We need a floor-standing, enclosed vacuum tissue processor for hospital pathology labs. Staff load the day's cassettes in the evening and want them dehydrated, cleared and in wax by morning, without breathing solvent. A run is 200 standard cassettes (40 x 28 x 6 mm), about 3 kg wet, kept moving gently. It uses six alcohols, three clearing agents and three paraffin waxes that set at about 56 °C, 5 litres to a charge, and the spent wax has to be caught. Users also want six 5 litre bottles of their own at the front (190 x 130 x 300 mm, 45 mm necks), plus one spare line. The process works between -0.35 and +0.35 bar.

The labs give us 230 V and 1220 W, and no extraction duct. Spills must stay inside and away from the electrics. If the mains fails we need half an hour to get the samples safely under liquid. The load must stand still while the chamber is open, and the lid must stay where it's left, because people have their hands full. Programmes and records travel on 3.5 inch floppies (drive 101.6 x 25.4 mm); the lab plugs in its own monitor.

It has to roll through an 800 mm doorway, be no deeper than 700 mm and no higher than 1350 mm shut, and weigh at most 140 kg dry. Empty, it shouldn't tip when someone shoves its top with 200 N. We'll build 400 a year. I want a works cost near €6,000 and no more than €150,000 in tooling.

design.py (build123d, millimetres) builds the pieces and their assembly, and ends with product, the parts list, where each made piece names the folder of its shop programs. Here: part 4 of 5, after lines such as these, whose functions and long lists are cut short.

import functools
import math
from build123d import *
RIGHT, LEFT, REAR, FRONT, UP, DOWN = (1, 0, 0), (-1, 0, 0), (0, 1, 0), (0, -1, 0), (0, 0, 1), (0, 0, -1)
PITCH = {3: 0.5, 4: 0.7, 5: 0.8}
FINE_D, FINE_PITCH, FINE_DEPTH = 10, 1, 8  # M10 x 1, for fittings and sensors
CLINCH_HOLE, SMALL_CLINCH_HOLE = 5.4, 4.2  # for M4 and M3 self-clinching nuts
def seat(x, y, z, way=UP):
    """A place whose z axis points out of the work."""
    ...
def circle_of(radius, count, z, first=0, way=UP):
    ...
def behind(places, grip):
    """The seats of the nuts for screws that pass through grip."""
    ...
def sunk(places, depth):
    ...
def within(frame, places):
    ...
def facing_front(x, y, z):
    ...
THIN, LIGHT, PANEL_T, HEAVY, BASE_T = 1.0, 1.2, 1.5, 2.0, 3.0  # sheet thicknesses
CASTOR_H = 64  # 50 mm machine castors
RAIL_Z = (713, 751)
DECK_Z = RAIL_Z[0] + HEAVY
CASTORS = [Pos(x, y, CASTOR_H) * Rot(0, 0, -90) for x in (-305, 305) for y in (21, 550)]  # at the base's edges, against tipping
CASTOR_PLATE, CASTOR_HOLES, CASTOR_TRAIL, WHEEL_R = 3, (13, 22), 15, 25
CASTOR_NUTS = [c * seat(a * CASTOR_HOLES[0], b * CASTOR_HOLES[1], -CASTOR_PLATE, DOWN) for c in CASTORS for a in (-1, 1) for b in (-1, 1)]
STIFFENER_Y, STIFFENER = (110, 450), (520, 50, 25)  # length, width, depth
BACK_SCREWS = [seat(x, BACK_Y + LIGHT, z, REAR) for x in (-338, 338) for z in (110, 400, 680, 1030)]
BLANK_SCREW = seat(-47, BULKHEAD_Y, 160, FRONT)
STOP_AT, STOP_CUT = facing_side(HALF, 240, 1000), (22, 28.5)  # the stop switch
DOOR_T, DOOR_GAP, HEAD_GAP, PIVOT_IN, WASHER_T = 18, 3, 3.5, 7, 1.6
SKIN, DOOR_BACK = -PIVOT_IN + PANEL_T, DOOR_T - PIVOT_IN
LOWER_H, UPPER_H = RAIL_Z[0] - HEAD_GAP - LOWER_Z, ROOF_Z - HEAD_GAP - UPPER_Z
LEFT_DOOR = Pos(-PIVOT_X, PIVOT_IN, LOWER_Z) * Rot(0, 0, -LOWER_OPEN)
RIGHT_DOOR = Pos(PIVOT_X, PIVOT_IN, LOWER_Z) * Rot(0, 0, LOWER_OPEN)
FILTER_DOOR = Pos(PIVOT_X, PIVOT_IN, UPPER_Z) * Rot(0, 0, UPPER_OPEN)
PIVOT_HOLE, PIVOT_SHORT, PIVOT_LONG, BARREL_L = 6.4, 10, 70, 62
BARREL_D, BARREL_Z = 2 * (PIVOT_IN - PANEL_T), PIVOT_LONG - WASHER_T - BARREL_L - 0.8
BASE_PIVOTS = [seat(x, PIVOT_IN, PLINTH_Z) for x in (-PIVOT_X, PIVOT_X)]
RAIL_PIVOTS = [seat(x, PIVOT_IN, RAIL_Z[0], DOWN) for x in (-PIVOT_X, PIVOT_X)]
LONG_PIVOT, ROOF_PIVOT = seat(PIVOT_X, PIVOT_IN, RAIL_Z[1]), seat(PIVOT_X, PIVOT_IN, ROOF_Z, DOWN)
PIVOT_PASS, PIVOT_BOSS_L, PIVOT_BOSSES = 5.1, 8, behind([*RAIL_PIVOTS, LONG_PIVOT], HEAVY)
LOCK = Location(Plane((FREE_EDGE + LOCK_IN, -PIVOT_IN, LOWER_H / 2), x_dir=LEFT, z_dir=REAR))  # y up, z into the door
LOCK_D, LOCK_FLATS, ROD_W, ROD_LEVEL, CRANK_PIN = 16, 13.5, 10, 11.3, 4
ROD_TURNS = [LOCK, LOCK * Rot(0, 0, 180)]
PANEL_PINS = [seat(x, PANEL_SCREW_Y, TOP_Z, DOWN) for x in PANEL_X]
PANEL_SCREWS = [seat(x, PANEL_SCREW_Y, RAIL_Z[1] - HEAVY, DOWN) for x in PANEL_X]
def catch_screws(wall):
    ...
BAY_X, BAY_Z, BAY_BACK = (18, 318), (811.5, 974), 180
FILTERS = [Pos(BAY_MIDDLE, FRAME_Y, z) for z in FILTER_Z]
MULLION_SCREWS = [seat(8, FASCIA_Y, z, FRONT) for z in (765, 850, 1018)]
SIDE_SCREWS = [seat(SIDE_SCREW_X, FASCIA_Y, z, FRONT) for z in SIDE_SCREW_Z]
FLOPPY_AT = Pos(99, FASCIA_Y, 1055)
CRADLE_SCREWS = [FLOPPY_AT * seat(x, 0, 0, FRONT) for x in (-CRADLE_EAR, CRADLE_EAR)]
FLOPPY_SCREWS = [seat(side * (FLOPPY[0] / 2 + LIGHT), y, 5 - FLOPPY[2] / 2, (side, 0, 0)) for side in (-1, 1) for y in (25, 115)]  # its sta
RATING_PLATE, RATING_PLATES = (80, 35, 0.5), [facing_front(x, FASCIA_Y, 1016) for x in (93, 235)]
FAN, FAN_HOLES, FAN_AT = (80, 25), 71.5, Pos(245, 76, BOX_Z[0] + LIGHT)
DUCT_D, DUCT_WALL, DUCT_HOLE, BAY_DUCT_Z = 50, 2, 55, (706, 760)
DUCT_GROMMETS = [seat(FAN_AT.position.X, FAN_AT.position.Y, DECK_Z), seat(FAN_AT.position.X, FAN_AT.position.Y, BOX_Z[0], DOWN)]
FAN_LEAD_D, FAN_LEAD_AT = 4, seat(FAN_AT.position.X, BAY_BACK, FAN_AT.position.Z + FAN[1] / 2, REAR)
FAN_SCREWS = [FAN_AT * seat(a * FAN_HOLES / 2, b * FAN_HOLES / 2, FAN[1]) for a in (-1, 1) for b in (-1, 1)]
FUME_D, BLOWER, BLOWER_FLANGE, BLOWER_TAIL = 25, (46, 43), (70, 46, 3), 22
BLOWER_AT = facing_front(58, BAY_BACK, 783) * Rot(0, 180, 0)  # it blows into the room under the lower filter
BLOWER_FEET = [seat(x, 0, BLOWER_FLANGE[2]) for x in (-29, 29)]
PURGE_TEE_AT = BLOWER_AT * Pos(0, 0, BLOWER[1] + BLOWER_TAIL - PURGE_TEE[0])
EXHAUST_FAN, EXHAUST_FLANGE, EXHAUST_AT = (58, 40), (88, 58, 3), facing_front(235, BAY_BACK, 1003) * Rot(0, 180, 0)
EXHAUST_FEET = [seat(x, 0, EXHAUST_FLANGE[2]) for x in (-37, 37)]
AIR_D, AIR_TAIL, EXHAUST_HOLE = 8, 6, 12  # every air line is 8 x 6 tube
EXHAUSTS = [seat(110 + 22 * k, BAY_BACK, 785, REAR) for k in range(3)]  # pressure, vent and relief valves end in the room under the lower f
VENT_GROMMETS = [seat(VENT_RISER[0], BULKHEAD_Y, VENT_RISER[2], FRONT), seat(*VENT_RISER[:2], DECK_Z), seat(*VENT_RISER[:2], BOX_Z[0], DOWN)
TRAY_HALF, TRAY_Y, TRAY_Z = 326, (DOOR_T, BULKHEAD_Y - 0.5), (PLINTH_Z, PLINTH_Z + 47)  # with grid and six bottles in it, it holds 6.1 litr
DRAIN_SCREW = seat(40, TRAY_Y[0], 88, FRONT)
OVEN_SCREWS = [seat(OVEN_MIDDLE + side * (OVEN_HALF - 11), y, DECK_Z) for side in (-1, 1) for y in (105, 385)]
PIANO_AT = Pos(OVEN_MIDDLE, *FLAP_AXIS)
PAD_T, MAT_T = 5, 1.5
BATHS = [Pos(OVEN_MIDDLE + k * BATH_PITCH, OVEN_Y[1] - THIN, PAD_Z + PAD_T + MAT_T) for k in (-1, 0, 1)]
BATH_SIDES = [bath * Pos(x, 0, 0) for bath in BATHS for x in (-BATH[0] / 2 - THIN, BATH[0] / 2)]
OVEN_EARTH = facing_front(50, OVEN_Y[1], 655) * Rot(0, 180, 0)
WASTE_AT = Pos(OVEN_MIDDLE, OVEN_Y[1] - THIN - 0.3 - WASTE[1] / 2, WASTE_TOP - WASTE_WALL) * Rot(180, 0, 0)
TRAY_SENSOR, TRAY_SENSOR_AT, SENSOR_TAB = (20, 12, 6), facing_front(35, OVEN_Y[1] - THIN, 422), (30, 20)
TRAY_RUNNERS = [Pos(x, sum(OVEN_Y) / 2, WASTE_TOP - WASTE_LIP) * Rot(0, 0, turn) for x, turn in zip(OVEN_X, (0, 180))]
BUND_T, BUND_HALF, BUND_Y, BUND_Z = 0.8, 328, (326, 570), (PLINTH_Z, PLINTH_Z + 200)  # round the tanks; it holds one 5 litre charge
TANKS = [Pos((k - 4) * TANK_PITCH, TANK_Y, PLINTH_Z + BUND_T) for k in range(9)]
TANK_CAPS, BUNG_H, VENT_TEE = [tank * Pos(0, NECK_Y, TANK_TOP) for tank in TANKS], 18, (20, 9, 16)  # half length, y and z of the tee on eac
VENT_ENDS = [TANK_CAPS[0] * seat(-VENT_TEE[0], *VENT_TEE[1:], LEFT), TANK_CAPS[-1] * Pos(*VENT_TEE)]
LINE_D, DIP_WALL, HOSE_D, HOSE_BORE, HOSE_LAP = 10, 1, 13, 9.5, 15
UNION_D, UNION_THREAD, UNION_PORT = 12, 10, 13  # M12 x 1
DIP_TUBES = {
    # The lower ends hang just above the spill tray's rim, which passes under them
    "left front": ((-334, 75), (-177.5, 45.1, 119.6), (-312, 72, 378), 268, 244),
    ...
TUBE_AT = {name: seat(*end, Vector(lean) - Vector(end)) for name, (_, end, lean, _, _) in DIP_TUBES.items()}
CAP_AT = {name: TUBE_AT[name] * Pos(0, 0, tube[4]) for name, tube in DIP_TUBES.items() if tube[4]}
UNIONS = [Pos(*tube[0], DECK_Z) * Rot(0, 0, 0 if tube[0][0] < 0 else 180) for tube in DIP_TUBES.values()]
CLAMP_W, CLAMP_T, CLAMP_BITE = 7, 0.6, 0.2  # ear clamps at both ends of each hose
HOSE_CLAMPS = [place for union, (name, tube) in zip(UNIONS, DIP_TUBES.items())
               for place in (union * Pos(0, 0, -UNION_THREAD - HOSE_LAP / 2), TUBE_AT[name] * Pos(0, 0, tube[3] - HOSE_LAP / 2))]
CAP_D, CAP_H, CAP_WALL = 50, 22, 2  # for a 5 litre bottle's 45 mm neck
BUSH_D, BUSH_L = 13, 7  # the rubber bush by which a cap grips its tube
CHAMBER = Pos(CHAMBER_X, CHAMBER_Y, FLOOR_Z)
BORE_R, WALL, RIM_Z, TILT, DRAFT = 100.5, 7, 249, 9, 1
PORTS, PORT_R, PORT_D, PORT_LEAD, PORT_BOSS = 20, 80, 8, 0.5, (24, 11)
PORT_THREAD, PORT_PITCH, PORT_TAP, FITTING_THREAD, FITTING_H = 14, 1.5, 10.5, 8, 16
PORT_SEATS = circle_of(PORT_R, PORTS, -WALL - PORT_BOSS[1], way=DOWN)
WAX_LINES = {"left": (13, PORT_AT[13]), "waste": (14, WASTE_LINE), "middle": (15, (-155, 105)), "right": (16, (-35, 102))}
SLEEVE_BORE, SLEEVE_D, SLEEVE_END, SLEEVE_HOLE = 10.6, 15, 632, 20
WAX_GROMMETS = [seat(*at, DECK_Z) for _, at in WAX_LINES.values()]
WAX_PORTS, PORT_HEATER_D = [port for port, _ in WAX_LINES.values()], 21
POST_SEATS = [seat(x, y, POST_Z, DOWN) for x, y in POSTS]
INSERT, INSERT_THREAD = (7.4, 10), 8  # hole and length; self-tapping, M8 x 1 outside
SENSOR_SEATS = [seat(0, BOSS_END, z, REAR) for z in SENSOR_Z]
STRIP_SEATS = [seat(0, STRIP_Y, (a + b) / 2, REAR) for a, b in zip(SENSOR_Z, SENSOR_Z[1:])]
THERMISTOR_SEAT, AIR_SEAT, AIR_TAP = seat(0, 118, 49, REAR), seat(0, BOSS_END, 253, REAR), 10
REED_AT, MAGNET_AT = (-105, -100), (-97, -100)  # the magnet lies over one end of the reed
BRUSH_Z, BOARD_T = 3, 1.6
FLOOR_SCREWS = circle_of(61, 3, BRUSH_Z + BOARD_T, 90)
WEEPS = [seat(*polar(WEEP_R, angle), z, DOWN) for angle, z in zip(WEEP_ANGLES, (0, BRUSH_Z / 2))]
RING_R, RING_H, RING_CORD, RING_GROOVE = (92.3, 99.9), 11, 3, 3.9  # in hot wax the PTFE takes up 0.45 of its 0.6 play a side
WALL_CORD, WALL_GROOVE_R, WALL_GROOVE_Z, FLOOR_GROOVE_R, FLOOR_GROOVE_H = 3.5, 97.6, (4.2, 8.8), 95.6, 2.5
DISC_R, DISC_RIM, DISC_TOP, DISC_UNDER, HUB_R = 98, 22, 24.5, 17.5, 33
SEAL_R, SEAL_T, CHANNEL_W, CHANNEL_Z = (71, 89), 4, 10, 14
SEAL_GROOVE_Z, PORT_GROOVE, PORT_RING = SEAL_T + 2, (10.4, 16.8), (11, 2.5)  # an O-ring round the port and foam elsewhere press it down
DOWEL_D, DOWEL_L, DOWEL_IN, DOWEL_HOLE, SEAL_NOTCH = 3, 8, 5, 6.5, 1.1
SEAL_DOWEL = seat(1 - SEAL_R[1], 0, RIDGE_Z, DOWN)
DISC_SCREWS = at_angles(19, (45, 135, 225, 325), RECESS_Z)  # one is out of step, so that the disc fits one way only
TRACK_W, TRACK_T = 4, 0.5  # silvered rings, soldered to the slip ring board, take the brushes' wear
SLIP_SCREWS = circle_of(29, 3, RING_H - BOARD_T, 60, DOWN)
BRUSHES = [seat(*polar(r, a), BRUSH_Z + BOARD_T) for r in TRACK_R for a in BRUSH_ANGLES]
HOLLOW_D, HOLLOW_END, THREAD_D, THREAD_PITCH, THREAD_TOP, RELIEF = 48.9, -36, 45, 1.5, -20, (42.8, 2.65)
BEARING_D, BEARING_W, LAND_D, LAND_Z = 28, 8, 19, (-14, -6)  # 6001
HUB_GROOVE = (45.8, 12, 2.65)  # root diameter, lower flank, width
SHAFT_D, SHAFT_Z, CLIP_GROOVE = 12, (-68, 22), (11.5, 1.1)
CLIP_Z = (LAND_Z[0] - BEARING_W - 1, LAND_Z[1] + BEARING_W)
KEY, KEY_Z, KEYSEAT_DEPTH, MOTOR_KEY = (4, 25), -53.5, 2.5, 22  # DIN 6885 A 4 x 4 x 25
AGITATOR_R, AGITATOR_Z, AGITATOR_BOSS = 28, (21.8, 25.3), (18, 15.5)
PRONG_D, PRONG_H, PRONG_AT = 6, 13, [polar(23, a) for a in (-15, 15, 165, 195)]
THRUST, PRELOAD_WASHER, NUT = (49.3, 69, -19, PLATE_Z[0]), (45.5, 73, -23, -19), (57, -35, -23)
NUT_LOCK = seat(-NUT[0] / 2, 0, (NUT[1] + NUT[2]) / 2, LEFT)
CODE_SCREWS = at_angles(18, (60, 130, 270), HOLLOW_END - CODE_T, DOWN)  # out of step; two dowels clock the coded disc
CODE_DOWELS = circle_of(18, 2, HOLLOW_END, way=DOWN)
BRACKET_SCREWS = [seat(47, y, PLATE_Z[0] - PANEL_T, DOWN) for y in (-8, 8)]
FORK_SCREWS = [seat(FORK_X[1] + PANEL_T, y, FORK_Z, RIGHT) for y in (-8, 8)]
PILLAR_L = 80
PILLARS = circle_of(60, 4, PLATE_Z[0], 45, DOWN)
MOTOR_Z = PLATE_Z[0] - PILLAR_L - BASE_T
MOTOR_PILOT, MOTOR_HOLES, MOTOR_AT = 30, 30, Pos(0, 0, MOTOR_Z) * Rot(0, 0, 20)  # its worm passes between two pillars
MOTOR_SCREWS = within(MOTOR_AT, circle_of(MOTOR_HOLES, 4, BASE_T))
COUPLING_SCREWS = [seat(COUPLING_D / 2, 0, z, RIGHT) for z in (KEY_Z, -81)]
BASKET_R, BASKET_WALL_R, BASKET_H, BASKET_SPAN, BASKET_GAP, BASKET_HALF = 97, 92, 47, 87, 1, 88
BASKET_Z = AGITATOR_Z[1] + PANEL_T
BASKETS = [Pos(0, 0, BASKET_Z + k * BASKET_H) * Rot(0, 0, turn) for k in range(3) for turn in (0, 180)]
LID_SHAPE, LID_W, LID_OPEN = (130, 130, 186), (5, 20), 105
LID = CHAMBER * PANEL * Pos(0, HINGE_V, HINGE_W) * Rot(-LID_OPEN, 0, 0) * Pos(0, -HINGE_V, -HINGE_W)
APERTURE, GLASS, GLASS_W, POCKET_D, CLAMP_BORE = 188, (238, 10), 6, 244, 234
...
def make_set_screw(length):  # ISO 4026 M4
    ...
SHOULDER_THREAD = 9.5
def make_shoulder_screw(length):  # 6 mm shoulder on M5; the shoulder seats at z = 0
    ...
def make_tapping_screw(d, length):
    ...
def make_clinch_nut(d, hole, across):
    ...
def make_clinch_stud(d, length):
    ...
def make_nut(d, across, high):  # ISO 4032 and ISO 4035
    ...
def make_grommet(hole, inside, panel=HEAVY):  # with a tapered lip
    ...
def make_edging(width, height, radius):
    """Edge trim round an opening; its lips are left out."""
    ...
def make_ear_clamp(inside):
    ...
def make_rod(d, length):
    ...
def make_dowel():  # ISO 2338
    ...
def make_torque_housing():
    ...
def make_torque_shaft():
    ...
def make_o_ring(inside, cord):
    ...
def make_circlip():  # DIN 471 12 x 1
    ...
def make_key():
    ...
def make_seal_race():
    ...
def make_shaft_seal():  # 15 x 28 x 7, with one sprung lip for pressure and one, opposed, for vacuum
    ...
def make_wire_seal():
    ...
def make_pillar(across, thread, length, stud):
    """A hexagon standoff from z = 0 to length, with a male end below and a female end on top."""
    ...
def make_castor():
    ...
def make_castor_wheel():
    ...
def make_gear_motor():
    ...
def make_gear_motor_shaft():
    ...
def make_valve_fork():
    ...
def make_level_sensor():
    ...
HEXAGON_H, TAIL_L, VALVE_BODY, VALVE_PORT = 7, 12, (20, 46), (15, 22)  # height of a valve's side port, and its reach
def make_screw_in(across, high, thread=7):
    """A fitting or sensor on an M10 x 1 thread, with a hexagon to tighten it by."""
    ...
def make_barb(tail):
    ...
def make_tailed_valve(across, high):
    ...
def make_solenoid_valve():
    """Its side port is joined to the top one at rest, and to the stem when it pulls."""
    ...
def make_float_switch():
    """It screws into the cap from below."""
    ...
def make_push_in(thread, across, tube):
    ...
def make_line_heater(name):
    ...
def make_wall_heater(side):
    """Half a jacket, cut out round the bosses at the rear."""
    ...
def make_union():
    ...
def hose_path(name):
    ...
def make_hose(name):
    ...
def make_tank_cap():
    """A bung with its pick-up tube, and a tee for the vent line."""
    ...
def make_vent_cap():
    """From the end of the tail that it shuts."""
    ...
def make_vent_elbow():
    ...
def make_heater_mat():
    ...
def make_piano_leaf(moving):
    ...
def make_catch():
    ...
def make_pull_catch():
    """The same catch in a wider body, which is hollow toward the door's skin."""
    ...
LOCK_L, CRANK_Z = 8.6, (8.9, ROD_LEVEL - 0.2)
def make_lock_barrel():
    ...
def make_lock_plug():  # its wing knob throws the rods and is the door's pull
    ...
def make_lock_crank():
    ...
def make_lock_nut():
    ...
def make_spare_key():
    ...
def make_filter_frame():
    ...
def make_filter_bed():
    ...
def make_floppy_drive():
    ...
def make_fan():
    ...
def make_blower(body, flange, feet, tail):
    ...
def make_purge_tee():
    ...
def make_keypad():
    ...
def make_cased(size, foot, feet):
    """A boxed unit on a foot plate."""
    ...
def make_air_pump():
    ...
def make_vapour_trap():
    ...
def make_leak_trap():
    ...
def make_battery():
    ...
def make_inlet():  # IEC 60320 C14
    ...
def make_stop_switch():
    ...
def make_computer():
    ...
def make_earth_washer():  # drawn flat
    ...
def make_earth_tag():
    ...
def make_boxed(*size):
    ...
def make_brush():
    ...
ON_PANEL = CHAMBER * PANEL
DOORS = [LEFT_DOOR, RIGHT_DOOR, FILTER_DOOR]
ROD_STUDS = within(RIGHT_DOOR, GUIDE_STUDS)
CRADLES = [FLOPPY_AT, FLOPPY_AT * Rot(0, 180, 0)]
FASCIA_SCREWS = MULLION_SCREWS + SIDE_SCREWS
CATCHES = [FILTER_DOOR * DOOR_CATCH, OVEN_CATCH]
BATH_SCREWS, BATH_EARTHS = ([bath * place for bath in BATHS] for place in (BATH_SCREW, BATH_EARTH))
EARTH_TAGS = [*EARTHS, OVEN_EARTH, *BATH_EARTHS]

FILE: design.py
NUTS = {  # self-clinching nuts, by the sheet that holds them
    "Left side-1": behind(BACK_SCREWS[:4], LIGHT + PANEL_T),
    "Right side-1": behind(BACK_SCREWS[4:], LIGHT + PANEL_T) + behind(SIDE_SCREWS, 2 * PANEL_T),
    "Bulkhead-1": behind([BLANK_SCREW], PANEL_T),
    "Front panel-1": behind(PANEL_SCREWS, HEAVY + PANEL_T),
    "Deck-1": DECK_NUTS,
    "Divider-1": behind(MULLION_SCREWS, PANEL_T + HEAVY),
    "Top plate-1": behind(within(COMPUTER_AT, COMPUTER_FEET), FOOT_T + HEAVY),
    "Filter box-1": behind(FAN_SCREWS, FAN[1] + LIGHT) + behind(BLOWER_SCREWS, BLOWER_FLANGE[2] + LIGHT),
    "Oven back-1": behind([OVEN_EARTH], THIN),
    **{f"Drive cradle-{k + 1}": behind([place], PANEL_T + LIGHT) for k, place in enumerate(CRADLE_SCREWS[::-1])},
    "Oven shell-1": behind(OVEN_SCREWS, HEAVY + LIGHT),
    **{f"Bath wrap-{k + 1}": behind([screw], 2 * THIN) + behind([earth], THIN) for k, (screw, earth) in enumerate(zip(BATH_SCREWS, BATH_EARTHS))},
    "Spill tray-1": behind([DRAIN_SCREW], THIN),
}
STAINLESS_HOSTS = ("Oven", "Bath", "Spill tray")  # their sheet is too hard for plain clinch nuts
NUT_HOSTS = {name: [(host, place) for host, places in NUTS.items() for place in places if host.startswith(STAINLESS_HOSTS) == stainless]
             for name, stainless in (("Clinch nut", False), ("Stainless clinch nut", True))}
AT = {
    "Castor stud": sunk(CASTOR_NUTS, CASTOR_PLATE + BASE_T),
    "Castor nut": CASTOR_NUTS,
    "Union nut": [seat(p.position.X, p.position.Y, RAIL_Z[0], DOWN) for p in UNIONS],
    "Wax line grommet": WAX_GROMMETS,
    "Lead grommet": LEAD_SEATS,
    "Back screw": BACK_SCREWS,
    "Blanking screw": [BLANK_SCREW, DRAIN_SCREW],
    "Panel screw": PANEL_SCREWS,
    "Panel pin": PANEL_PINS,
    "Door washer": [*BASE_PIVOTS, LONG_PIVOT, *[door * Pos(0, 0, height) for door, height in zip(DOORS, (LOWER_H, LOWER_H, UPPER_H))]],
    "Pivot nut": behind(BASE_PIVOTS, BASE_T) + behind([ROOF_PIVOT], HEAVY),
    "Board nut": BOARD_NUTS,
    "Exhaust grommet": EXHAUSTS,
    "Duct grommet": DUCT_GROMMETS,
    "Vent line grommet": VENT_GROMMETS,
    "Blower screw": BLOWER_SCREWS,
    "Fascia screw": FASCIA_SCREWS,
    "Cradle screw": CRADLE_SCREWS,
    "Drive screw": within(FLOPPY_AT, FLOPPY_SCREWS),
    "Fan screw": FAN_SCREWS,
    "Oven screw": OVEN_SCREWS,
    "Bath screw": BATH_SCREWS,
    "Catch screw": within(CATCHES[0], catch_screws(PANEL_T)) + within(CATCHES[1], catch_screws(LIGHT)),
    "Door pivot": [*BASE_PIVOTS, *RAIL_PIVOTS, ROOF_PIVOT],
    "Rod screw": [stud * STUD_SCREW for stud in ROD_STUDS],
    "Cover screw": COVER_SCREWS,
    "Deck screw": DECK_SCREWS,
    "Earth tag": EARTH_TAGS,
    "Earth washer": sunk(EARTH_TAGS, -TAG_T),
    "Earth screw": sunk(EARTH_TAGS, -TAG_T - SERRATED[2]),
    "Hydrometer screw": within(POT_AT, CAP_SCREWS),
    "Hose clamp": HOSE_CLAMPS,
    "Computer screw": within(COMPUTER_AT, COMPUTER_FEET),
    "Manifold screw": within(MANIFOLD_AT, MANIFOLD_SCREWS),
    "Pot screw": within(POT_AT, POT_SCREWS),
    "Hose barb": within(POT_AT, POT_PORTS),
    "Solenoid valve": [MANIFOLD_AT * Pos(place.position) for place in VALVE_SEATS[:2]],
    "Vent valve": [MANIFOLD_AT * VALVE_SEATS[2]],
    "Board standoff": sunk(within(CONTROLLER_AT, CONTROLLER_HOLES), 10),
    "Board screw": sunk(within(CONTROLLER_AT, CONTROLLER_HOLES), -BOARD_T),
    "Post insert": within(CHAMBER, POST_SEATS),
    "Post screw": sunk(within(CHAMBER, POST_SEATS), -HEAVY),
    "Port fitting": [CHAMBER * place for k, place in enumerate(PORT_SEATS) if k not in WAX_PORTS],
    "Wax port fitting": [CHAMBER * PORT_SEATS[k] for k in WAX_PORTS],
    "Port heater": [CHAMBER * PORT_SEATS[k] for k in WAX_PORTS],
    "Weep tube": within(CHAMBER, WEEPS),
    "Brush plate spacer": sunk(within(CHAMBER, FLOOR_SCREWS), BOARD_T + BRUSH_Z),
    "Level sensor": within(CHAMBER, SENSOR_SEATS),
    "Strip screw": sunk(within(CHAMBER, STRIP_SEATS), -PANEL_T),
    "Floor screw": within(CHAMBER, FLOOR_SCREWS),
    "Brush": within(CHAMBER, BRUSHES),
    "Slip ring screw": within(CHAMBER, SLIP_SCREWS),
    "Disc screw": within(CHAMBER, DISC_SCREWS),
    "Dowel": sunk(within(CHAMBER, [SEAL_DOWEL, *CODE_DOWELS]), DOWEL_IN),
    "Code screw": within(CHAMBER, CODE_SCREWS),
    "Bracket screw": within(CHAMBER, BRACKET_SCREWS + FORK_SCREWS),
    "Motor pillar": within(CHAMBER, PILLARS),
    "Motor screw": within(CHAMBER, MOTOR_SCREWS + sunk(PILLARS, -PILLAR_L - BASE_T)),
    "Coupling screw": within(CHAMBER, COUPLING_SCREWS),
    "Prong": [CHAMBER * Pos(x, y, AGITATOR_Z[1]) for x, y in PRONG_AT],
    "Panel washer": within(ON_PANEL, BAR_BOLTS + KEEPER_BOLTS),
    "Panel bolt": sunk(within(ON_PANEL, BAR_BOLTS + KEEPER_BOLTS), -1),
    "Lid screw": within(LID, LID_SCREWS),
}
BEARING_Z = (LAND_Z[0] - BEARING_W, LAND_Z[1])
SPARE_KEY = RIGHT_DOOR * facing_front(-186, SKIN, 318) * Rot(0, 180, 0)

if __name__ == "__main__":
    m3x6, m4x6, m4x8, m4x10, m5x8 = (make_button_screw(*size) for size in ((3, 6), (4, 6), (4, 8), (4, 10), (5, 8)))
    stud, panel_pin, m5_nut, union_nut = make_clinch_stud(5, 12), make_clinch_stud(4, 10), make_nut(5, 8, 4.7), make_nut(UNION_D, 18, 6)
    line_grommet, lead_grommet, exhaust_grommet = make_grommet(SLEEVE_HOLE, SLEEVE_D - 0.4), make_grommet(LEAD_HOLE, 7), make_grommet(EXHAUST_HOLE, AIR_D, LIGHT)
    m3x12, m4x30, m5x12, m5x16 = (make_cap_screw(*size) for size in ((3, 12), (4, 30), (5, 12), (5, 16)))
    sunk_m4x12, m4x5 = make_countersunk_screw(4, 12), make_set_screw(5)
    clinch_nut, board_nut = make_clinch_nut(4, CLINCH_HOLE, 7.9), make_clinch_nut(3, SMALL_CLINCH_HOLE, 6.3)
    short_pivot, torque_housing, torque_shaft = make_shoulder_screw(PIVOT_SHORT), make_torque_housing(), make_torque_shaft()
    nylon_washer, washer = ring(6.4, 12, 0, WASHER_T), ring(5.3, 10, 0, 1)
    stiffener, pivot_boss, castor, castor_wheel = make_base_stiffener(), make_pivot_boss(), make_castor(), make_castor_wheel()
    lock_rod, guide_stud, tray_end, bund_end = make_lock_rod(), make_guide_stud(), make_spill_tray_end(), make_bund_end()
    filter_shelf, cradle, rating_plate = make_filter_shelf(), make_drive_cradle(), make_rating_plate()
    filter_frame, filter_bed = make_filter_frame(), make_filter_bed()
    tray_runner, bath_wrap, bath_side, heater_mat = make_tray_runner(), make_bath_wrap(), make_bath_side(), make_heater_mat()
    tank, tank_cap, union, bottle_cap = make_reagent_tank(), make_tank_cap(), make_union(), make_bottle_cap()
    long_tube, medium_tube, short_tube = make_long_dip_tube(), make_medium_dip_tube(), make_short_dip_tube()
    cap_bush = ring(HOSE_BORE, BUSH_D + 0.5, -CAP_WALL - BUSH_L, -CAP_WALL)
    short_post, tall_post, cover_screw, strip_screw = make_short_cover_post(), make_tall_cover_post(), make_tapping_screw(4.2, 13), make_tapping_screw(3.5, 9.5)
    insert, port_fitting, level_sensor, brush = ring(5, INSERT_THREAD, -INSERT[1], 0), make_push_in(PORT_THREAD, 17, LINE_D), make_level_sensor(), make_brush()
    dowel, circlip, prong, pillar = make_dowel(), make_circlip(), make_prong(), make_pillar(8, 5, PILLAR_L, 6)
    inner_ring, outer_ring = ring(SHAFT_D, 17.1, 0, BEARING_W), ring(17.2, BEARING_D, 0, BEARING_W)
    basket_floor, basket_wall, latch_spring = make_basket_floor(), make_basket_wall(), make_latch_spring()
    barb, solenoid_valve, standoff, battery = make_barb(LINE_D - 2), make_solenoid_valve(), make_pillar(5.5, 3, 10, 5), make_battery()
    relay, earth_tag, earth_washer = make_cased((44, 38, 23), (44, 58), RELAY_FEET), make_earth_tag(), make_earth_washer()
    hose_clamp, box_side, duct_grommet = make_ear_clamp(HOSE_D / 2 - CLAMP_BITE), make_filter_box_side(), make_grommet(DUCT_HOLE, DUCT_D - 0.6)
    port_heater, weep_tube, spacer = ring(LINE_D + 5, PORT_HEATER_D, HEXAGON_H, FITTING_H), make_weep_tube(), ring(4.3, 8, 0, BRUSH_Z)

    assembly = Compound(children=[
        Location() * make_base(),  # Base-1
        *[Pos(0, y, CASTOR_H) * stiffener for y in STIFFENER_Y],  # Base stiffener
        Location() * make_left_side(),  # Left side-1
        Location() * make_right_side(),  # Right side-1
        Location() * make_bulkhead(),  # Bulkhead-1
        Location() * make_deck(),  # Deck-1
        Location() * make_divider(),  # Divider-1
        Location() * make_kerb(),  # Kerb-1
        Location() * make_rail(),  # Rail-1
        Location() * make_top_plate(),  # Top plate-1
        Location() * make_back_panel(),  # Back panel-1
        Location() * make_front_panel(),  # Front panel-1
        *[place * pivot_boss for place in PIVOT_BOSSES],  # Pivot boss
        *[place * castor for place in CASTORS],  # Castor fork
        *[place * castor_wheel for place in CASTORS],  # Castor wheel
        *[place * clinch_nut for _, place in NUT_HOSTS["Clinch nut"]],  # Clinch nut
        *[place * clinch_nut for _, place in NUT_HOSTS["Stainless clinch nut"]],  # Stainless clinch nut
        *[place * board_nut for place in AT["Board nut"]],  # Board nut
        *[place * stud for place in AT["Castor stud"]],  # Castor stud
        *[place * m5_nut for place in AT["Castor nut"]],  # Castor nut
        *[place * line_grommet for place in AT["Wax line grommet"]],  # Wax line grommet
        *[place * lead_grommet for place in AT["Lead grommet"]],  # Lead grommet
        seat(*HEATER_HOLE, DECK_Z) * make_grommet(HEATER_GROMMET, 19),  # Heater cable grommet-1
        LINE_SLOT_AT * make_edging(*LINE_SLOT),  # Slot edging-1
        LOOM_WINDOW_AT * make_edging(*LOOM_WINDOW),  # Window edging-1
        *[place * m4x8 for place in AT["Back screw"]],  # Back screw
        *[place * make_button_screw(4, 4) for place in AT["Blanking screw"]],  # Blanking screw
        *[place * m4x10 for place in AT["Panel screw"]],  # Panel screw
        *[place * panel_pin for place in AT["Panel pin"]],  # Panel pin

        LEFT_DOOR * make_left_door(),  # Left door-1
        LEFT_DOOR * make_door_lip(),  # Door lip-1
        RIGHT_DOOR * make_right_door(),  # Right door-1
        RIGHT_DOOR * make_chart_pocket(),  # Chart pocket-1
        RIGHT_DOOR * make_pocket_spacer(),  # Pocket spacer-1
        RIGHT_DOOR * make_reference_guide(),  # Reference guide-1
        SPARE_KEY * make_spare_key(),  # Spare key-1
        RIGHT_DOOR * LOCK * make_lock_barrel(),  # Lock barrel-1
        RIGHT_DOOR * LOCK * make_lock_plug(),  # Lock plug-1
        RIGHT_DOOR * LOCK * make_lock_nut(),  # Lock nut-1
        RIGHT_DOOR * LOCK * make_lock_crank(),  # Lock crank-1
        *[RIGHT_DOOR * turn * lock_rod for turn in ROD_TURNS],  # Lock rod
        *[place * guide_stud for place in ROD_STUDS],  # Guide stud
        *[place * m4x6 for place in AT["Rod screw"]],  # Rod screw
        FILTER_DOOR * make_filter_door(),  # Filter door-1
        FILTER_DOOR * Pos(0, 0, BARREL_Z) * make_hinge_barrel(),  # Hinge barrel-1
        CATCHES[0] * make_pull_catch(),  # Door catch-1
        CATCHES[1] * make_catch(),  # Magnetic catch-1
        *[place * m3x6 for place in AT["Catch screw"]],  # Catch screw
        *[place * nylon_washer for place in AT["Door washer"]],  # Door washer
        *[place * short_pivot for place in AT["Door pivot"]],  # Door pivot
        *[place * m5_nut for place in AT["Pivot nut"]],  # Pivot nut
        LONG_PIVOT * make_shoulder_screw(PIVOT_LONG),  # Long door pivot-1

        Location() * make_filter_fascia(),  # Filter fascia-1
        Location() * make_filter_box(),  # Filter box-1
        *[Pos(x, 0, 0) * box_side for x in (BAY_X[0] - LIGHT, BAY_X[1])],  # Filter box side
        *[place * filter_shelf for place in FILTERS],  # Filter shelf
        Location() * make_filter_seal(),  # Filter seal-1
        BLOWER_AT * make_blower(BLOWER, BLOWER_FLANGE, BLOWER_FEET, FUME_D - 3),  # Fume blower-1
        PURGE_TEE_AT * make_purge_tee(),  # Purge tee-1
        EXHAUST_AT * make_blower(EXHAUST_FAN, EXHAUST_FLANGE, EXHAUST_FEET, DUCT_D - 2 * DUCT_WALL + 0.2),  # Exhaust fan-1
        EXHAUST_AT * Pos(0, 0, EXHAUST_FAN[1]) * make_exhaust_duct(),  # Exhaust duct-1
        EXHAUST_AT * Pos(0, 0, EXHAUST_FAN[1] + BLOWER_TAIL / 2) * make_ear_clamp(DUCT_D / 2),  # Duct clamp-1
        Pos(FAN_AT.position.X, FAN_AT.position.Y, 0) * make_bay_duct(),  # Bay duct-1
        *[place * duct_grommet for place in AT["Duct grommet"]],  # Duct grommet
        *[place * line_grommet for place in AT["Vent line grommet"]],  # Vent line grommet
        FAN_LEAD_AT * make_grommet(EXHAUST_HOLE, FAN_LEAD_D, LIGHT),  # Fan lead grommet-1
        *[place * m4x8 for place in AT["Blower screw"]],  # Blower screw
        *[place * exhaust_grommet for place in AT["Exhaust grommet"]],  # Exhaust grommet
        *[place * cradle for place in CRADLES],  # Drive cradle
        FLOPPY_AT * make_floppy_drive(),  # Floppy drive-1
        FAN_AT * make_fan(),  # Fume fan-1
        RATING_PLATES[0] * rating_plate,  # Rating plate-1
        RATING_PLATES[1] * rating_plate,  # Serial plate-1
        *[place * filter_frame for place in FILTERS],  # Filter frame
        *[place * filter_bed for place in FILTERS],  # Filter bed
        *[place * m4x8 for place in AT["Fascia screw"]],  # Fascia screw
        *[place * m4x8 for place in AT["Cradle screw"]],  # Cradle screw
        *[place * m3x6 for place in AT["Drive screw"]],  # Drive screw
        *[place * m4x30 for place in AT["Fan screw"]],  # Fan screw

        Location() * make_spill_tray(),  # Spill tray-1
        *[Pos(x, 0, 0) * tray_end for x in (-TRAY_HALF, TRAY_HALF - THIN)],  # Spill tray end
        Location() * make_bottle_floor(),  # Bottle floor-1
        Location() * make_oven_shell(),  # Oven shell-1
        Location() * make_oven_front(),  # Oven front-1
        Location() * make_oven_back(),  # Oven back-1
        Location() * make_oven_pad(),  # Oven pad-1
        Location() * make_wax_flap(),  # Wax flap-1
        Location() * make_flap_handle(),  # Flap handle-1
        PIANO_AT * make_piano_leaf(False),  # Fixed hinge leaf-1
        PIANO_AT * make_piano_leaf(True),  # Moving hinge leaf-1
        *[place * tray_runner for place in TRAY_RUNNERS],  # Tray runner
        WASTE_AT * make_waste_wax_tray(),  # Waste wax tray-1
        TRAY_SENSOR_AT * make_boxed(*TRAY_SENSOR),  # Tray sensor-1
        *[place * bath_wrap for place in BATHS],  # Bath wrap
        *[place * bath_side for place in BATH_SIDES],  # Bath side
        *[place * heater_mat for place in BATHS],  # Bath heater
        *[place * m4x6 for place in AT["Bath screw"]],  # Bath screw
        *[place * m4x8 for place in AT["Oven screw"]],  # Oven screw
        Location() * make_line_heater("left"),  # Left line heater-1
        Location() * make_line_heater("waste"),  # Waste line heater-1
        Location() * make_line_heater("middle"),  # Middle line heater-1
        Location() * make_line_heater("right"),  # Right line heater-1
        Location() * make_bund(),  # Bund-1
        *[Pos(x, 0, 0) * bund_end for x in (-BUND_HALF, BUND_HALF - BUND_T)],  # Bund end
        *[place * tank for place in TANKS],  # Reagent tank
        *[place * tank_cap for place in TANK_CAPS],  # Tank cap
        VENT_ENDS[0] * make_vent_cap(),  # Vent cap-1
        VENT_ENDS[1] * make_vent_elbow(),  # Vent elbow-1
        *[place * union for place in UNIONS],  # Deck union
        *[place * union_nut for place in AT["Union nut"]],  # Union nut
        Location() * make_hose("left front"),  # Left front hose-1
        Location() * make_hose("left rear"),  # Left rear hose-1
        Location() * make_hose("middle red"),  # Middle red hose-1
        Location() * make_hose("middle blue"),  # Middle blue hose-1
        Location() * make_hose("right blue"),  # Right blue hose-1
        Location() * make_hose("right red"),  # Right red hose-1
        Location() * make_hose("right green"),  # Right green hose-1
        *[place * hose_clamp for place in AT["Hose clamp"]],  # Hose clamp
        *[TUBE_AT[name] * short_tube for name in ("left front", "left rear")],  # Black dip tube
        TUBE_AT["middle red"] * medium_tube,  # Red dip tube-1
        TUBE_AT["middle blue"] * medium_tube,  # Blue dip tube-1
        TUBE_AT["right blue"] * long_tube,  # Long blue dip tube-1
        TUBE_AT["right red"] * long_tube,  # Long red dip tube-1
        TUBE_AT["right green"] * short_tube,  # Green dip tube-1
        *[CAP_AT[name] * bottle_cap for name in ("left front", "left rear")],  # Green bottle cap
        *[CAP_AT[name] * bottle_cap for name in ("middle red", "right red")],  # Red bottle cap
        *[CAP_AT[name] * bottle_cap for name in ("middle blue", "right blue")],  # Blue bottle cap
        *[place * cap_bush for place in CAP_AT.values()],  # Cap bush

        Location() * make_top_cover(),  # Top cover-1
        Location() * make_console(),  # Console-1
        KEYPAD_AT * make_keypad(),  # Keypad-1
        *[place * short_post for place in (*SHORT_POSTS, MIDDLE_POST)],  # Short cover post
        *[place * tall_post for place in TALL_POSTS],  # Tall cover post
        *[place * cover_screw for place in AT["Cover screw"]],  # Cover screw

        CHAMBER * make_vessel(),  # Vessel-1
        *[place * insert for place in AT["Post insert"]],  # Post insert
        *[place * m5x12 for place in AT["Post screw"]],  # Post screw
        *[place * port_fitting for place in AT["Port fitting"]],  # Port fitting
        *[place * port_fitting for place in AT["Wax port fitting"]],  # Wax port fitting
        *[place * port_heater for place in AT["Port heater"]],  # Port heater
        CHAMBER * make_wall_heater(-1),  # Left wall heater-1
        CHAMBER * make_wall_heater(1),  # Right wall heater-1
        *[place * weep_tube for place in AT["Weep tube"]],  # Weep tube
        CHAMBER * AIR_SEAT * make_push_in(FINE_D, 14, AIR_D),  # Air fitting-1
        *[place * level_sensor for place in AT["Level sensor"]],  # Level sensor
        CHAMBER * make_sensor_strip(),  # Sensor strip-1
        *[place * strip_screw for place in AT["Strip screw"]],  # Strip screw
        CHAMBER * THERMISTOR_SEAT * make_screw_in(8, 6, 16),  # Thermistor-1
        ON_PANEL * seat(*REED_AT, -WALL, DOWN) * make_boxed(23, 14, 6),  # Lid switch-1
        CHAMBER * make_wire_seal(),  # Wire seal-1
        *[place * spacer for place in AT["Brush plate spacer"]],  # Brush plate spacer
        CHAMBER * Pos(0, 0, BRUSH_Z) * make_brush_plate(),  # Brush plate-1
        *[place * brush for place in AT["Brush"]],  # Brush
        CHAMBER * make_cover_plate(),  # Cover plate-1
        *[place * make_button_screw(4, 18) for place in AT["Floor screw"]],  # Floor screw
        CHAMBER * make_rim_ring(),  # Rim ring-1
        CHAMBER * Pos(0, 0, sum(WALL_GROOVE_Z) / 2) * make_o_ring(2 * WALL_GROOVE_R - 0.2, WALL_CORD),  # Wall O-ring-1
        CHAMBER * Pos(0, 0, FLOOR_GROOVE_H / 2) * make_o_ring(2 * FLOOR_GROOVE_R - RING_CORD - 0.2, RING_CORD),  # Floor O-ring-1
        CHAMBER * make_thrust_ring(),  # Thrust ring-1
        CHAMBER * make_sensor_bracket(),  # Sensor bracket-1
        CHAMBER * make_valve_fork(),  # Valve encoder fork-1
        *[place * m3x6 for place in AT["Bracket screw"]],  # Bracket screw
        *[place * pillar for place in AT["Motor pillar"]],  # Motor pillar
        CHAMBER * make_motor_plate(),  # Motor plate-1
        CHAMBER * MOTOR_AT * make_gear_motor(),  # Gear motor-1
        *[place * m5x12 for place in AT["Motor screw"]],  # Motor screw

        CHAMBER * make_valve_disc(),  # Valve disc-1
        CHAMBER * make_port_seal(),  # Port seal-1
        CHAMBER * make_seal_backing(),  # Seal backing-1

        CHAMBER * Pos(PORT_R, 0, (SEAL_T + SEAL_GROOVE_Z) / 2) * make_o_ring(*PORT_RING),  # Port O-ring-1
        CHAMBER * ring(2 * HUB_R + 6, 134, DISC_UNDER - MAT_T, DISC_UNDER),  # Disc heater-1
        CHAMBER * Pos(0, 0, RING_H - BOARD_T) * make_slip_ring_board(),  # Slip ring board-1
        CHAMBER * Pos(0, 0, RING_H - BOARD_T - TRACK_T) * make_inner_track(),  # Inner track-1
        CHAMBER * Pos(0, 0, RING_H - BOARD_T - TRACK_T) * make_outer_track(),  # Outer track-1
        *[place * m3x6 for place in AT["Slip ring screw"]],  # Slip ring screw
        CHAMBER * make_hollow_shaft(),  # Hollow shaft-1
        CHAMBER * Pos(0, 0, HUB_GROOVE[1] + HUB_GROOVE[2] / 2) * make_o_ring(45, 2),  # Hub O-ring-1
        *[place * sunk_m4x12 for place in AT["Disc screw"]],  # Disc screw
        *[place * dowel for place in AT["Dowel"]],  # Dowel
        *[CHAMBER * Pos(0, 0, z) * outer_ring for z in BEARING_Z],  # Bearing outer ring
        CHAMBER * Pos(0, 0, CLIP_Z[1] + 1) * make_seal_race(),  # Seal race-1
        CHAMBER * Pos(0, 0, 6) * make_shaft_seal(),  # Shaft seal-1
        CHAMBER * make_preload_washer(),  # Preload washer-1
        CHAMBER * make_preload_nut(),  # Preload nut-1
        CHAMBER * NUT_LOCK * make_set_screw(6),  # Nut set screw-1
        CHAMBER * make_coded_disc(),  # Coded disc-1
        *[place * m3x6 for place in AT["Code screw"]],  # Code screw

        CHAMBER * make_drive_shaft(),  # Drive shaft-1
        *[CHAMBER * Pos(0, 0, z) * inner_ring for z in BEARING_Z],  # Bearing inner ring
        *[CHAMBER * Pos(0, 0, z) * circlip for z in CLIP_Z],  # Circlip
        CHAMBER * Pos(SHAFT_D / 2 - KEYSEAT_DEPTH, 0, KEY_Z) * make_key(),  # Key-1
        CHAMBER * make_coupling(),  # Coupling-1
        *[place * m4x5 for place in AT["Coupling screw"]],  # Coupling screw
        CHAMBER * Pos(0, 0, MOTOR_Z) * make_gear_motor_shaft(),  # Gear motor shaft-1
        CHAMBER * make_agitator(),  # Agitator-1
        CHAMBER * Pos(0, 0, AGITATOR_Z[1]) * sunk_m4x12,  # Agitator screw-1
        *[place * prong for place in AT["Prong"]],  # Prong
        CHAMBER * Pos(0, 0, AGITATOR_Z[1]) * make_basket_carrier(),  # Basket carrier-1
        CHAMBER * Pos(0, 0, BASKET_Z) * make_lifting_stem(),  # Lifting stem-1
        CHAMBER * Pos(0, 0, BASKET_Z + 3 * BASKET_H) * make_basket_plate(),  # Basket plate-1
        *[CHAMBER * place * basket_floor for place in BASKETS],  # Basket floor
        *[CHAMBER * place * basket_wall for place in BASKETS],  # Basket wall

        ON_PANEL * make_hinge_bar(),  # Hinge bar-1
        ON_PANEL * make_keeper(),  # Keeper-1
        *[place * washer for place in AT["Panel washer"]],  # Panel washer
        *[place * m5x16 for place in AT["Panel bolt"]],  # Panel bolt
        *[ON_PANEL * place * torque_shaft for place in LID_PIVOTS],  # Torque insert shaft
        *[LID * place * torque_housing for place in LID_PIVOTS],  # Torque insert housing
        LID * make_lid_frame(),  # Lid frame-1
        LID * make_glass_cushion(),  # Glass cushion-1
        LID * Pos(0, 0, GLASS_W) * make_rod(*GLASS),  # Window-1
        LID * make_lid_gasket(),  # Lid gasket-1
        LID * make_clamp_plate(),  # Clamp plate-1
        *[place * m5x8 for place in AT["Lid screw"]],  # Lid screw
        LID * Pos(*MAGNET_AT, LID_W[0]) * make_rod(*MAGNET),  # Lid magnet-1
        LID * KNOB * make_latch_knob(),  # Latch knob-1
        LID * make_latch_bolt(),  # Latch bolt-1
        *[LID * place * latch_spring for place in SPRING_SEATS],  # Latch spring
        LID * LATCH_SCREW * make_countersunk_screw(5, 16),  # Latch screw-1

        PUMP_AT * make_air_pump(),  # Air pump-1
        TRAP_AT * make_vapour_trap(),  # Vapour trap-1
        LEAK_AT * make_leak_trap(),  # Leak trap-1
        MANIFOLD_AT * make_air_manifold(),  # Air manifold-1
        *[place * solenoid_valve for place in AT["Solenoid valve"]],  # Solenoid valve
        AT["Vent valve"][0] * make_tailed_valve(*VALVE_BODY),  # Vent valve-1
        MANIFOLD_AT * RELIEF_SEATS[0] * make_tailed_valve(12, 16),  # Relief valve-1
        MANIFOLD_AT * RELIEF_SEATS[1] * make_screw_in(12, 16),  # Vacuum relief valve-1
        MANIFOLD_AT * GALLERY_ENDS[1] * make_barb(AIR_TAIL),  # Air barb-1
        MANIFOLD_AT * GALLERY_ENDS[0] * make_screw_in(16, 22),  # Pressure transducer-1
        *[place * m4x30 for place in AT["Manifold screw"]],  # Manifold screw
        POT_AT * make_hydrometer_pot(),  # Hydrometer pot-1
        POT_AT * make_hydrometer_cap(),  # Hydrometer cap-1
        POT_AT * Pos(0, 0, CAP_GROOVE[1] + CAP_GROOVE[2] / 2) * make_o_ring(30, 2),  # Cap O-ring-1
        *[place * m3x12 for place in AT["Hydrometer screw"]],  # Hydrometer screw
        POT_AT * seat(0, 0, POT_H - POT_CAP[1], DOWN) * make_float_switch(),  # Float switch-1
        *[place * barb for place in AT["Hose barb"]],  # Hose barb
        *[place * m4x8 for place in AT["Pot screw"]],  # Pot screw
        SUPPLY_AT * make_cased(SUPPLY, (SUPPLY[0], 242), SUPPLY_FEET),  # Power supply-1
        *[place * battery for place in BATTERIES],  # Battery
        STRAP_AT * Pos(0, 0, BATTERY[2] - 1) * make_battery_pad(),  # Battery pad-1
        STRAP_AT * make_battery_strap(),  # Battery strap-1
        FUSE_AT * make_boxed(*FUSE_HOLDER),  # Battery fuse-1
        RELAYS[0] * relay,  # DC heater relay-1
        RELAYS[1] * relay,  # Heater relay-1
        FUSES_AT * make_cased(FUSES, (90, FUSES[1]), FUSES_FEET),  # Fuse block-1
        STOP_AT * make_stop_switch(),  # Stop switch-1
        COMPUTER_AT * make_computer(),  # Computer-1
        *[place * m4x8 for place in AT["Computer screw"]],  # Computer screw
        TERMINAL_AT * make_cased((22, 56, 17), (22, 78), TERMINAL_FEET),  # Terminal block-1
        Location() * make_inlet_bracket(),  # Inlet bracket-1
        INLET_AT * make_inlet(),  # Mains inlet-1
        *[place * earth_tag for place in AT["Earth tag"]],  # Earth tag
        *[place * earth_washer for place in AT["Earth washer"]],  # Earth washer
        *[place * m4x6 for place in AT["Earth screw"]],  # Earth screw
        *[place * m4x8 for place in AT["Deck screw"]],  # Deck screw
        CONTROLLER_AT * make_controller_board(),  # Controller board-1
        *[place * standoff for place in AT["Board standoff"]],  # Board standoff
        *[place * m3x6 for place in AT["Board screw"]],  # Board screw
    ])

    # ------------------------------------------------------------ pieces

    PAINT, COVER, BRIGHT, BLACK = "#d8d9e0 paint", "#cbccd4 paint", "stainless steel", "black plastic"
    DC01, S304, S316, S303, ALLOY = "steel DC01", "stainless steel 304", "stainless steel 316", "stainless steel 303", "aluminium 6061-T6"
    RED, BLUE, GREEN = "#c0202c plastic", "#1f35d8 plastic", "#12804a plastic"

    def made(material, finish, *names, folder=None, **words):
        return {name: {"folder": folder or name.lower().replace(" ", "_"), "material": material, "finish": finish, **words} for name in names}

    def standard(size, *names, **words):
        return {name: {"bought": size, **words} for name in names}

    def unit(name, sold_as, material, finish, grams, *threads, **words):
        return {name: {"bought": sold_as, "material": material, "finish": finish, "grams": grams, **({"threads": list(threads)} if threads else {}), **words}}

    def thread(place, d, length, male=False, pitch=None):
        return {"male": male, "d": d, "pitch": pitch or PITCH[d], "from": list(place.position), "to": list((place * Pos(0, 0, -length)).position)}

    def fine(length):
        return thread(Pos(), 10, length, True, 1)

    def shoulder_screw(name, length):
        return unit(name, f"shoulder screw ISO 7379 6 x {length}, M5, 12.9", "steel", "blackened steel", round(4 + 0.22 * length), thread(Pos(), 5, SHOULDER_THREAD, True), **LOCKED)

    LOCKED = {"lock": "thread lock"}  # medium strength, on what turns or shakes
    # The motor gives 0.16 N m at 3000 rpm, and its gears pass half of it. Indexing, with the chamber vented, takes about 10 N m:
    # rim ring 560 N at r 96, port seal 255 N at r 80, thrust ring 815 N at r 30, all PTFE at a friction of 0.1.
    MOTOR = "worm and spur gear motor 24 V 2.8 A, 50 W at the rotor, ratio 250:1, 12 rpm, 20 N m, with encoder and suppression"
    TORQUE_INSERT = "torque hinge insert 10 x 35, 3.5 N m, with knurled housing and knurled 6 mm shaft, stainless"
    CASTOR, HINGE = "heavy-duty swivel castor with brake pedal, top plate 58 x 40, offset 15, 50 x 22 polyurethane, 100 kg", "piano hinge 32 x 0.8, 384 long, stainless, weld-on"
    ROD_LOCK, CARTRIDGE = "two-point rod lock 16 x 9 with lockable wing knob and crank, 90 degrees", "activated carbon or permanganate filter cartridge 298 x 155 x 40"
    HOSES, LINE_HEATERS = [f"{name.capitalize()} hose" for name in DIP_TUBES], [f"{name.capitalize()} line heater" for name in WAX_LINES]
    WALL_HEATERS = ["Left wall heater", "Right wall heater"]
    pieces = {
        **made("mild steel S235", PAINT, "Base", "Base stiffener"),
        **made(DC01, PAINT, "Left side", "Right side", "Bulkhead", "Deck", "Divider", "Kerb", "Rail", "Top plate", "Back panel", "Front panel", "Left door", "Door lip", "Right door", "Filter door",
               "Filter fascia", "Filter box", "Filter box side", "Filter shelf"),
        **made("mild steel S235", PAINT, "Guide stud", "Hinge barrel", "Pivot boss"),
        **made(DC01, "zinc steel", "Lock rod", "Drive cradle", "Motor plate", "Battery strap", "Inlet bracket"),
        **made(S304, BRIGHT, "Spill tray", "Spill tray end", "Bund", "Bund end", "Bottle floor", "Oven shell", "Oven front", "Oven back", "Flap handle", "Tray runner", "Bath wrap", "Bath side", "Sensor strip", "Coded disc",
               "Sensor bracket", "Basket floor", "Basket wall", "Basket plate", "Basket carrier", "Lifting stem", "Latch spring", "Preload washer"),
        **made("stainless steel 430", BRIGHT, "Wax flap"),  # magnetic, for its catch
        **made(S304, PAINT, "Clamp plate"),
        **made("aluminium 5052-H32", "#55618a paint", "Rating plate"),
        **made("aluminium 5052-H32", "#a9adb8 paint", "Serial plate", folder="rating_plate"),
        **made("PET", "clear", "Chart pocket"),
        **made("foam", "white foam", "Pocket spacer", "Battery pad"), **made("foam", "black foam", "Seal backing", "Filter seal"),
        **made("ABS", COVER, "Top cover", "Console"),  # two-pack polyurethane keeps xylene and alcohol off the ABS
        **made("ABS", "#cbccd4 plastic", "Short cover post", "Tall cover post"),
        **made("HDPE", "white plastic", "Reagent tank"), **made("PP", "white plastic", "Waste wax tray"),
        **made("PP", "grey plastic", "Bay duct", "Exhaust duct"),
        **made("PP", BLACK, "Black dip tube", folder="short_dip_tube"), **made("PP", GREEN, "Green dip tube", folder="short_dip_tube"),
        **made("PP", RED, "Red dip tube", folder="medium_dip_tube"), **made("PP", BLUE, "Blue dip tube", folder="medium_dip_tube"),
        **made("PP", RED, "Long red dip tube", folder="long_dip_tube"), **made("PP", BLUE, "Long blue dip tube", folder="long_dip_tube"),
        **made("PP", GREEN, "Green bottle cap", folder="bottle_cap"), **made("PP", RED, "Red bottle cap", folder="bottle_cap"), **made("PP", BLUE, "Blue bottle cap", folder="bottle_cap"),
        **made("bakelite", "#15171c plastic", "Vessel"),  # a glass-filled phenolic
        **made("PTFE", "white plastic", "Rim ring", "Thrust ring", "Port seal"),
        **made("acetal (POM)", "white plastic", "Hydrometer pot", "Hydrometer cap"),
        **made("rubber FKM", "black rubber", "Lid gasket"),
        **made("silicone", "grey rubber", "Glass cushion", "Oven pad"),
        **made(S316, BRIGHT, "Valve disc", "Drive shaft", "Agitator", "Prong", "Keeper", "Weep tube"),
        **made(S316, BRIGHT, "Hollow shaft", threads=[thread(seat(0, 0, THREAD_TOP), THREAD_D, THREAD_TOP - HOLLOW_END, True, THREAD_PITCH)]),
        **made("brass C360", "brass", "Preload nut", threads=[thread(seat(0, 0, NUT[2]), THREAD_D, NUT[2] - NUT[1], False, THREAD_PITCH)]),
        **made("brass C360", "nickel", "Latch bolt"),
        **made("brass C260", "silver", "Inner track", "Outer track"),
        **made(S303, BRIGHT, "Coupling", "Latch knob"),
        **made(ALLOY, "aluminium", "Cover plate", "Air manifold"),
        **made(ALLOY, PAINT, "Lid frame"),
        **made("aluminium 6063-T6", "black anodised aluminium", "Hinge bar"),
        **made("FR4", "green", "Controller board", "Slip ring board", "Brush plate"),

        **standard("CLINCH M4", "Clinch nut"), **standard("CLINCH M3", "Board nut"),
        **standard("CLINCH M4", "Stainless clinch nut", material="stainless steel A286", finish=BRIGHT),  # age-hardened, for sheet up to 90 HRB
        **standard("ISO7380 M3x6", "Drive screw", "Catch screw", "Board screw"),
        **standard("ISO7380 M3x6", "Slip ring screw", "Code screw", "Bracket screw", **LOCKED),
        **standard("ISO7380 M4x4", "Blanking screw"),
        **standard("ISO7380 M4x6", "Rod screw", "Bath screw", **LOCKED), **standard("ISO7380 M4x6", "Earth screw"),
        **standard("ISO7380 M4x8", "Back screw", "Computer screw", "Oven screw", "Deck screw", "Pot screw", "Blower screw"),
        **standard("ISO7380 M4x10", "Panel screw"), **standard("STUD M4x10", "Panel pin"), **standard("ISO4762 M3x12", "Hydrometer screw", finish=BRIGHT),
        **standard("ISO7380 M4x8", "Fascia screw", "Cradle screw", finish="zinc steel"),
        **standard("ISO7380 M4x18", "Floor screw", **LOCKED),
        **standard("STUD M5x12", "Castor stud"), **standard("ISO4032 M5", "Castor nut", "Pivot nut"), **standard("ISO4035 M12x1", "Union nut"),
        **standard("ISO7380 M5x8", "Lid screw", finish="blackened steel", **LOCKED),
        **standard("ISO10642 M5x16", "Latch screw", finish=BRIGHT, **LOCKED),
        **standard("ISO4762 M4x30", "Fan screw", "Manifold screw"),
        **standard("ISO4762 M5x12", "Post screw", "Motor screw", **LOCKED),
        **standard("ISO4762 M5x16", "Panel bolt", finish=BRIGHT, **LOCKED),
        **standard("ISO10642 M4x12", "Disc screw", "Agitator screw", finish=BRIGHT, **LOCKED),
        **standard("ISO4026 M4x5", "Coupling screw", **LOCKED),
        **unit("Nut set screw", "brass-tipped set screw M4 x 6", "steel", "blackened steel", 0.4, thread(Pos(), 4, 6, True), **LOCKED),  # it locks the preload nut
        **standard("TAPPING 4.2x13", "Cover screw"), **standard("TAPPING 3.5x9.5", "Strip screw"),
        **standard("ISO7089 M5", "Panel washer"), **standard("NYLON M6", "Door washer"),
        **standard("MAGNET 10x5", "Lid magnet"),
        **standard("ISO2338 3x8", "Dowel"),
        **standard("BEARING 6001", "Bearing inner ring", "Bearing outer ring"),
        **standard("ORING 195x3.5", "Wall O-ring", material="rubber FKM"), **standard("ORING 45x2", "Hub O-ring", material="rubber FKM"),
        **standard("ORING 188x3", "Floor O-ring", material="rubber FKM"),  # 60 Shore A: it is the rim ring's spring
        **standard("ORING 30x2", "Cap O-ring", material="rubber FKM"), **standard("ORING 11x2.5", "Port O-ring", material="rubber FKM"),
        **shoulder_screw("Door pivot", PIVOT_SHORT), **shoulder_screw("Long door pivot", PIVOT_LONG),
        **unit("Torque insert housing", TORQUE_INSERT, "stainless steel 420", BRIGHT, 14), **unit("Torque insert shaft", TORQUE_INSERT, "stainless steel 420", BRIGHT, 11),
        **unit("Post insert", "self-tapping insert for thermosets, M5 in M8 x 1, 10 long", "brass", "brass", 2.6, thread(Pos(), 5, INSERT[1]), thread(Pos(), INSERT_THREAD, INSERT[1], True, -1)),
        **unit("Wax line grommet", "tapered push-in grommet, 20 mm hole, 14.6 mm bore", "rubber FKM", "black rubber", 2),
        **unit("Vent line grommet", "tapered push-in grommet, 20 mm hole, 14.6 mm bore", "rubber FKM", "black rubber", 2),
        **unit("Duct grommet", "tapered push-in grommet, 55 mm hole, 49.4 mm bore", "rubber NBR", "black rubber", 5),
        **unit("Fan lead grommet", "tapered push-in grommet, 12 mm hole, 4 mm bore", "rubber FKM", "black rubber", 1.3),
        **unit("Lead grommet", "tapered push-in grommet, 12 mm hole, 7 mm bore", "rubber", "black rubber", 0.9),
        **unit("Heater cable grommet", "tapered push-in grommet, 25 mm hole, 19 mm bore", "rubber", "black rubber", 2.2),
        **unit("Exhaust grommet", "tapered push-in grommet, 12 mm hole, 8 mm bore", "rubber FKM", "black rubber", 1),
        **unit("Slot edging", "self-adhesive edge trim for 2 mm sheet, 510 long", "rubber", "black rubber", 5),
        **unit("Window edging", "self-adhesive edge trim for 2 mm sheet, 940 long", "rubber", "black rubber", 9),
        **unit("Duct clamp", "stepless ear clamp 48 to 51, stainless", S304, BRIGHT, 6),
        **unit("Hose clamp", "stepless ear clamp 11.5 to 14, stainless", S304, BRIGHT, 1.6),
        **unit("Circlip", "shaft circlip DIN 471 12 x 1, groove 11.5 x 1.1", "spring steel", "blackened steel", 0.5, flexible=True),
        **unit("Key", "parallel key DIN 6885 A 4 x 4 x 25", "steel C45", "steel", 3),
        **unit("Seal race", "plunge-ground inner ring 12 x 15 x 12, hardened stainless", "stainless steel 440C", BRIGHT, 6),
        **unit("Shaft seal", "rotary shaft seal 15 x 28 x 7 with two opposed sprung lips, FKM", "rubber FKM", "black rubber", 6),
        **unit("Cap bush", "rubber bush 13.5 x 9.5 x 7", "rubber FKM", "black rubber", 0.9),
        **unit("Wire seal", "rubber lead-through plug 8 x 14 for two 1.8 mm wires", "rubber FKM", "black rubber", 1),
        **unit("Motor pillar", "hexagon standoff M5 x 80, male-female, 8 across flats, steel", "steel", "zinc steel", 33, thread(Pos(), 5, 6, True), thread(Pos(0, 0, PILLAR_L), 5, 12), **LOCKED),
        **unit("Board standoff", "hexagon standoff M3 x 10, male-female, 5.5 across flats, brass", "brass", "brass", 2, thread(Pos(), 3, 5, True), thread(Pos(0, 0, 10), 3, 7)),
        **unit("Castor fork", CASTOR, "steel", "zinc steel", 250), **unit("Castor wheel", CASTOR, "polyurethane", "grey plastic", 55),
        **unit("Gear motor", MOTOR, "steel", "zinc steel", 1650, *[thread(p, 5, 12) for p in circle_of(MOTOR_HOLES, 4, 0)]), **unit("Gear motor shaft", MOTOR, "steel", "steel", 35),
        **unit("Valve encoder fork", "two-channel slotted optical encoder fork 5 V", "PBT", BLACK, 6, *[thread(p, 3, 6) for p in sunk(FORK_SCREWS, PANEL_T)]),
        **unit("Level sensor", "optical liquid level sensor 20 mm, flanged, with O-ring, 5 V", "PPS", "#3a3424 plastic", 14),
        **unit("Thermistor", "NTC thermistor probe 10 k, M10 x 1", S316, BRIGHT, 18, fine(16)),  # like every M10 x 1 part it seats on its own sealing ring, which is not drawn
        **unit("Lid switch", "reed switch in a flat case, self-adhesive, 10 W", "ABS", BLACK, 3),
        **unit("Brush", "sprung slip-ring brush with silver-graphite tip, 5 x 4.3 as fitted, solder base, 4 A", "brass", "gold", 0.5),
        **unit("Disc heater", "self-adhesive heater mat 24 V 100 W with thermostat and thermal fuse", "glass cloth and silicone", "#b5482a plastic", 25),
        **unit("Bath heater", "self-adhesive heater mat 230 V 250 W with NTC, thermostat and thermal fuse", "glass cloth and silicone", "#b5482a plastic", 80),
        **{k: v for name in LINE_HEATERS for k, v in unit(name, "self-regulating heater sleeve for 10 mm tube, 24 V 8 W, 70 C", "silicone", "#b5482a plastic", 30).items()},
        **unit("Port fitting", "push-in fitting M14 x 1.5 for 10 mm tube, PVDF, FKM seals", "PVDF", "white plastic", 6, thread(Pos(), PORT_THREAD, FITTING_THREAD, True, PORT_PITCH)),
        **unit("Wax port fitting", "push-in fitting M14 x 1.5 for 10 mm tube, nickel-plated brass, FKM seals", "brass", "nickel", 24, thread(Pos(), PORT_THREAD, FITTING_THREAD, True, PORT_PITCH)),
        **unit("Port heater", "self-regulating clip-on collar heater 15 x 9, 24 V 4 W, 80 C", "aluminium", "aluminium", 5),
        **{k: v for name in WALL_HEATERS for k, v in unit(name, "self-adhesive heater mat 24 V 60 W with 6 mm foam lagging, thermostat and thermal fuse", "glass cloth and silicone", "#b5482a plastic", 190).items()},
        **unit("Brush plate spacer", "spacer sleeve 4.3 x 8 x 3, stainless", S303, BRIGHT, 0.8),
        **unit("Leak trap", "catch pot 25 ml with reed float switch and two 6 mm tails", "PP", "white plastic", 30),
        **unit("Tray sensor", "reflective optical sensor in a flat case, self-adhesive, 5 V, 85 C", "PBT", BLACK, 4),
        **unit("Purge tee", "reducing tee, 22 mm socket, 22 and 6 mm tails", "rubber FKM", "black rubber", 18),
        **unit("Vent cap", "push-on end cap for a 12.5 mm tail", "rubber FKM", "black rubber", 3),
        **unit("Vent elbow", "push-on elbow for a 12.5 mm tail, with 12.5 mm tail", "rubber FKM", "black rubber", 8),
        **unit("Air fitting", "push-in fitting M10 x 1 for 8 mm tube, PVDF, FKM seals", "PVDF", "white plastic", 4, fine(FITTING_THREAD)),
        **unit("Deck union", "bulkhead elbow, 10 mm tube to 10 mm hose tail, PVDF", "PVDF", "white plastic", 9, thread(Pos(), UNION_D, UNION_THREAD, True, 1)),
        **unit("Hose barb", "hose tail M10 x 1, 8 mm, PVDF", "PVDF", "white plastic", 3, fine(7)),
        **unit("Air barb", "hose tail M10 x 1, 6 mm, PVDF", "PVDF", "white plastic", 3, fine(7)),
        **unit("Tank cap", "rubber bung for a 35 mm neck, with 10 mm pick-up tube and 12.5 mm vent tee", "rubber FKM", "black rubber", 62),  # bung, PP tube and tee are drawn as one
        **{k: v for name, hose in zip(DIP_TUBES, HOSES) for k, v in unit(hose, f"FKM hose 13 x 9.5, {round(hose_path(name).length, -1):.0f} long", "rubber FKM", "black rubber", round(0.1 * hose_path(name).length), tube=HOSE_D).items()},
        **unit("Window", "toughened glass disc 238 x 10", "glass", "clear", 1110),
        **unit("Fixed hinge leaf", HINGE, S304, BRIGHT, 66), **unit("Moving hinge leaf", HINGE, S304, "dark grey steel", 56),
        **unit("Magnetic catch", "magnetic catch 60 x 24, side fixing, 4 kg", "PA6", "#30323a plastic", 30, *[thread(p, 3, 7) for p in catch_screws(0)]),
        **unit("Door catch", "flush finger pull 60 x 30 with magnetic catch, side fixing, 2 kg", "PA6", "#30323a plastic", 32, *[thread(p, 3, 7) for p in catch_screws(0)]),
        **unit("Lock barrel", ROD_LOCK, "zinc", "chrome", 9, thread(Pos(0, 0, LOCK_L), LOCK_D, LOCK_L, True, 1)), **unit("Lock plug", ROD_LOCK, "zinc", "chrome", 38),
        **unit("Lock nut", "thin fixing nut of the rod lock, M16 x 1", "brass", "nickel", 2.3, thread(Pos(0, 0, PANEL_T + 2.5), LOCK_D, 2.5, False, 1)),
        **unit("Lock crank", ROD_LOCK, "steel", "blackened steel", 11),
        **unit("Spare key", "spare key for the rod lock", "brass", "blackened steel", 8),
        **unit("Reference guide", "quick reference card, A5", "card", "white plastic", 25, prop=True),
        **unit("Filter frame", CARTRIDGE, "card", "white plastic", 120), **unit("Filter bed", CARTRIDGE, "activated carbon", "#24222c plastic", 800),
        **unit("Floppy drive", "3.5 inch floppy disk drive 5 V", "steel", "#cfc6ae plastic", 400, *[thread(p, 3, 7) for p in sunk(FLOPPY_SCREWS, LIGHT)]),
        **unit("Fume fan", "brushless extract fan 24 V 3 W, 200 l/min, 80 mm frame", "PBT", BLACK, 85),
        **unit("Exhaust fan", "brushless in-line fan 24 V 6 W, 500 l/min, flanged", "PBT", BLACK, 110),
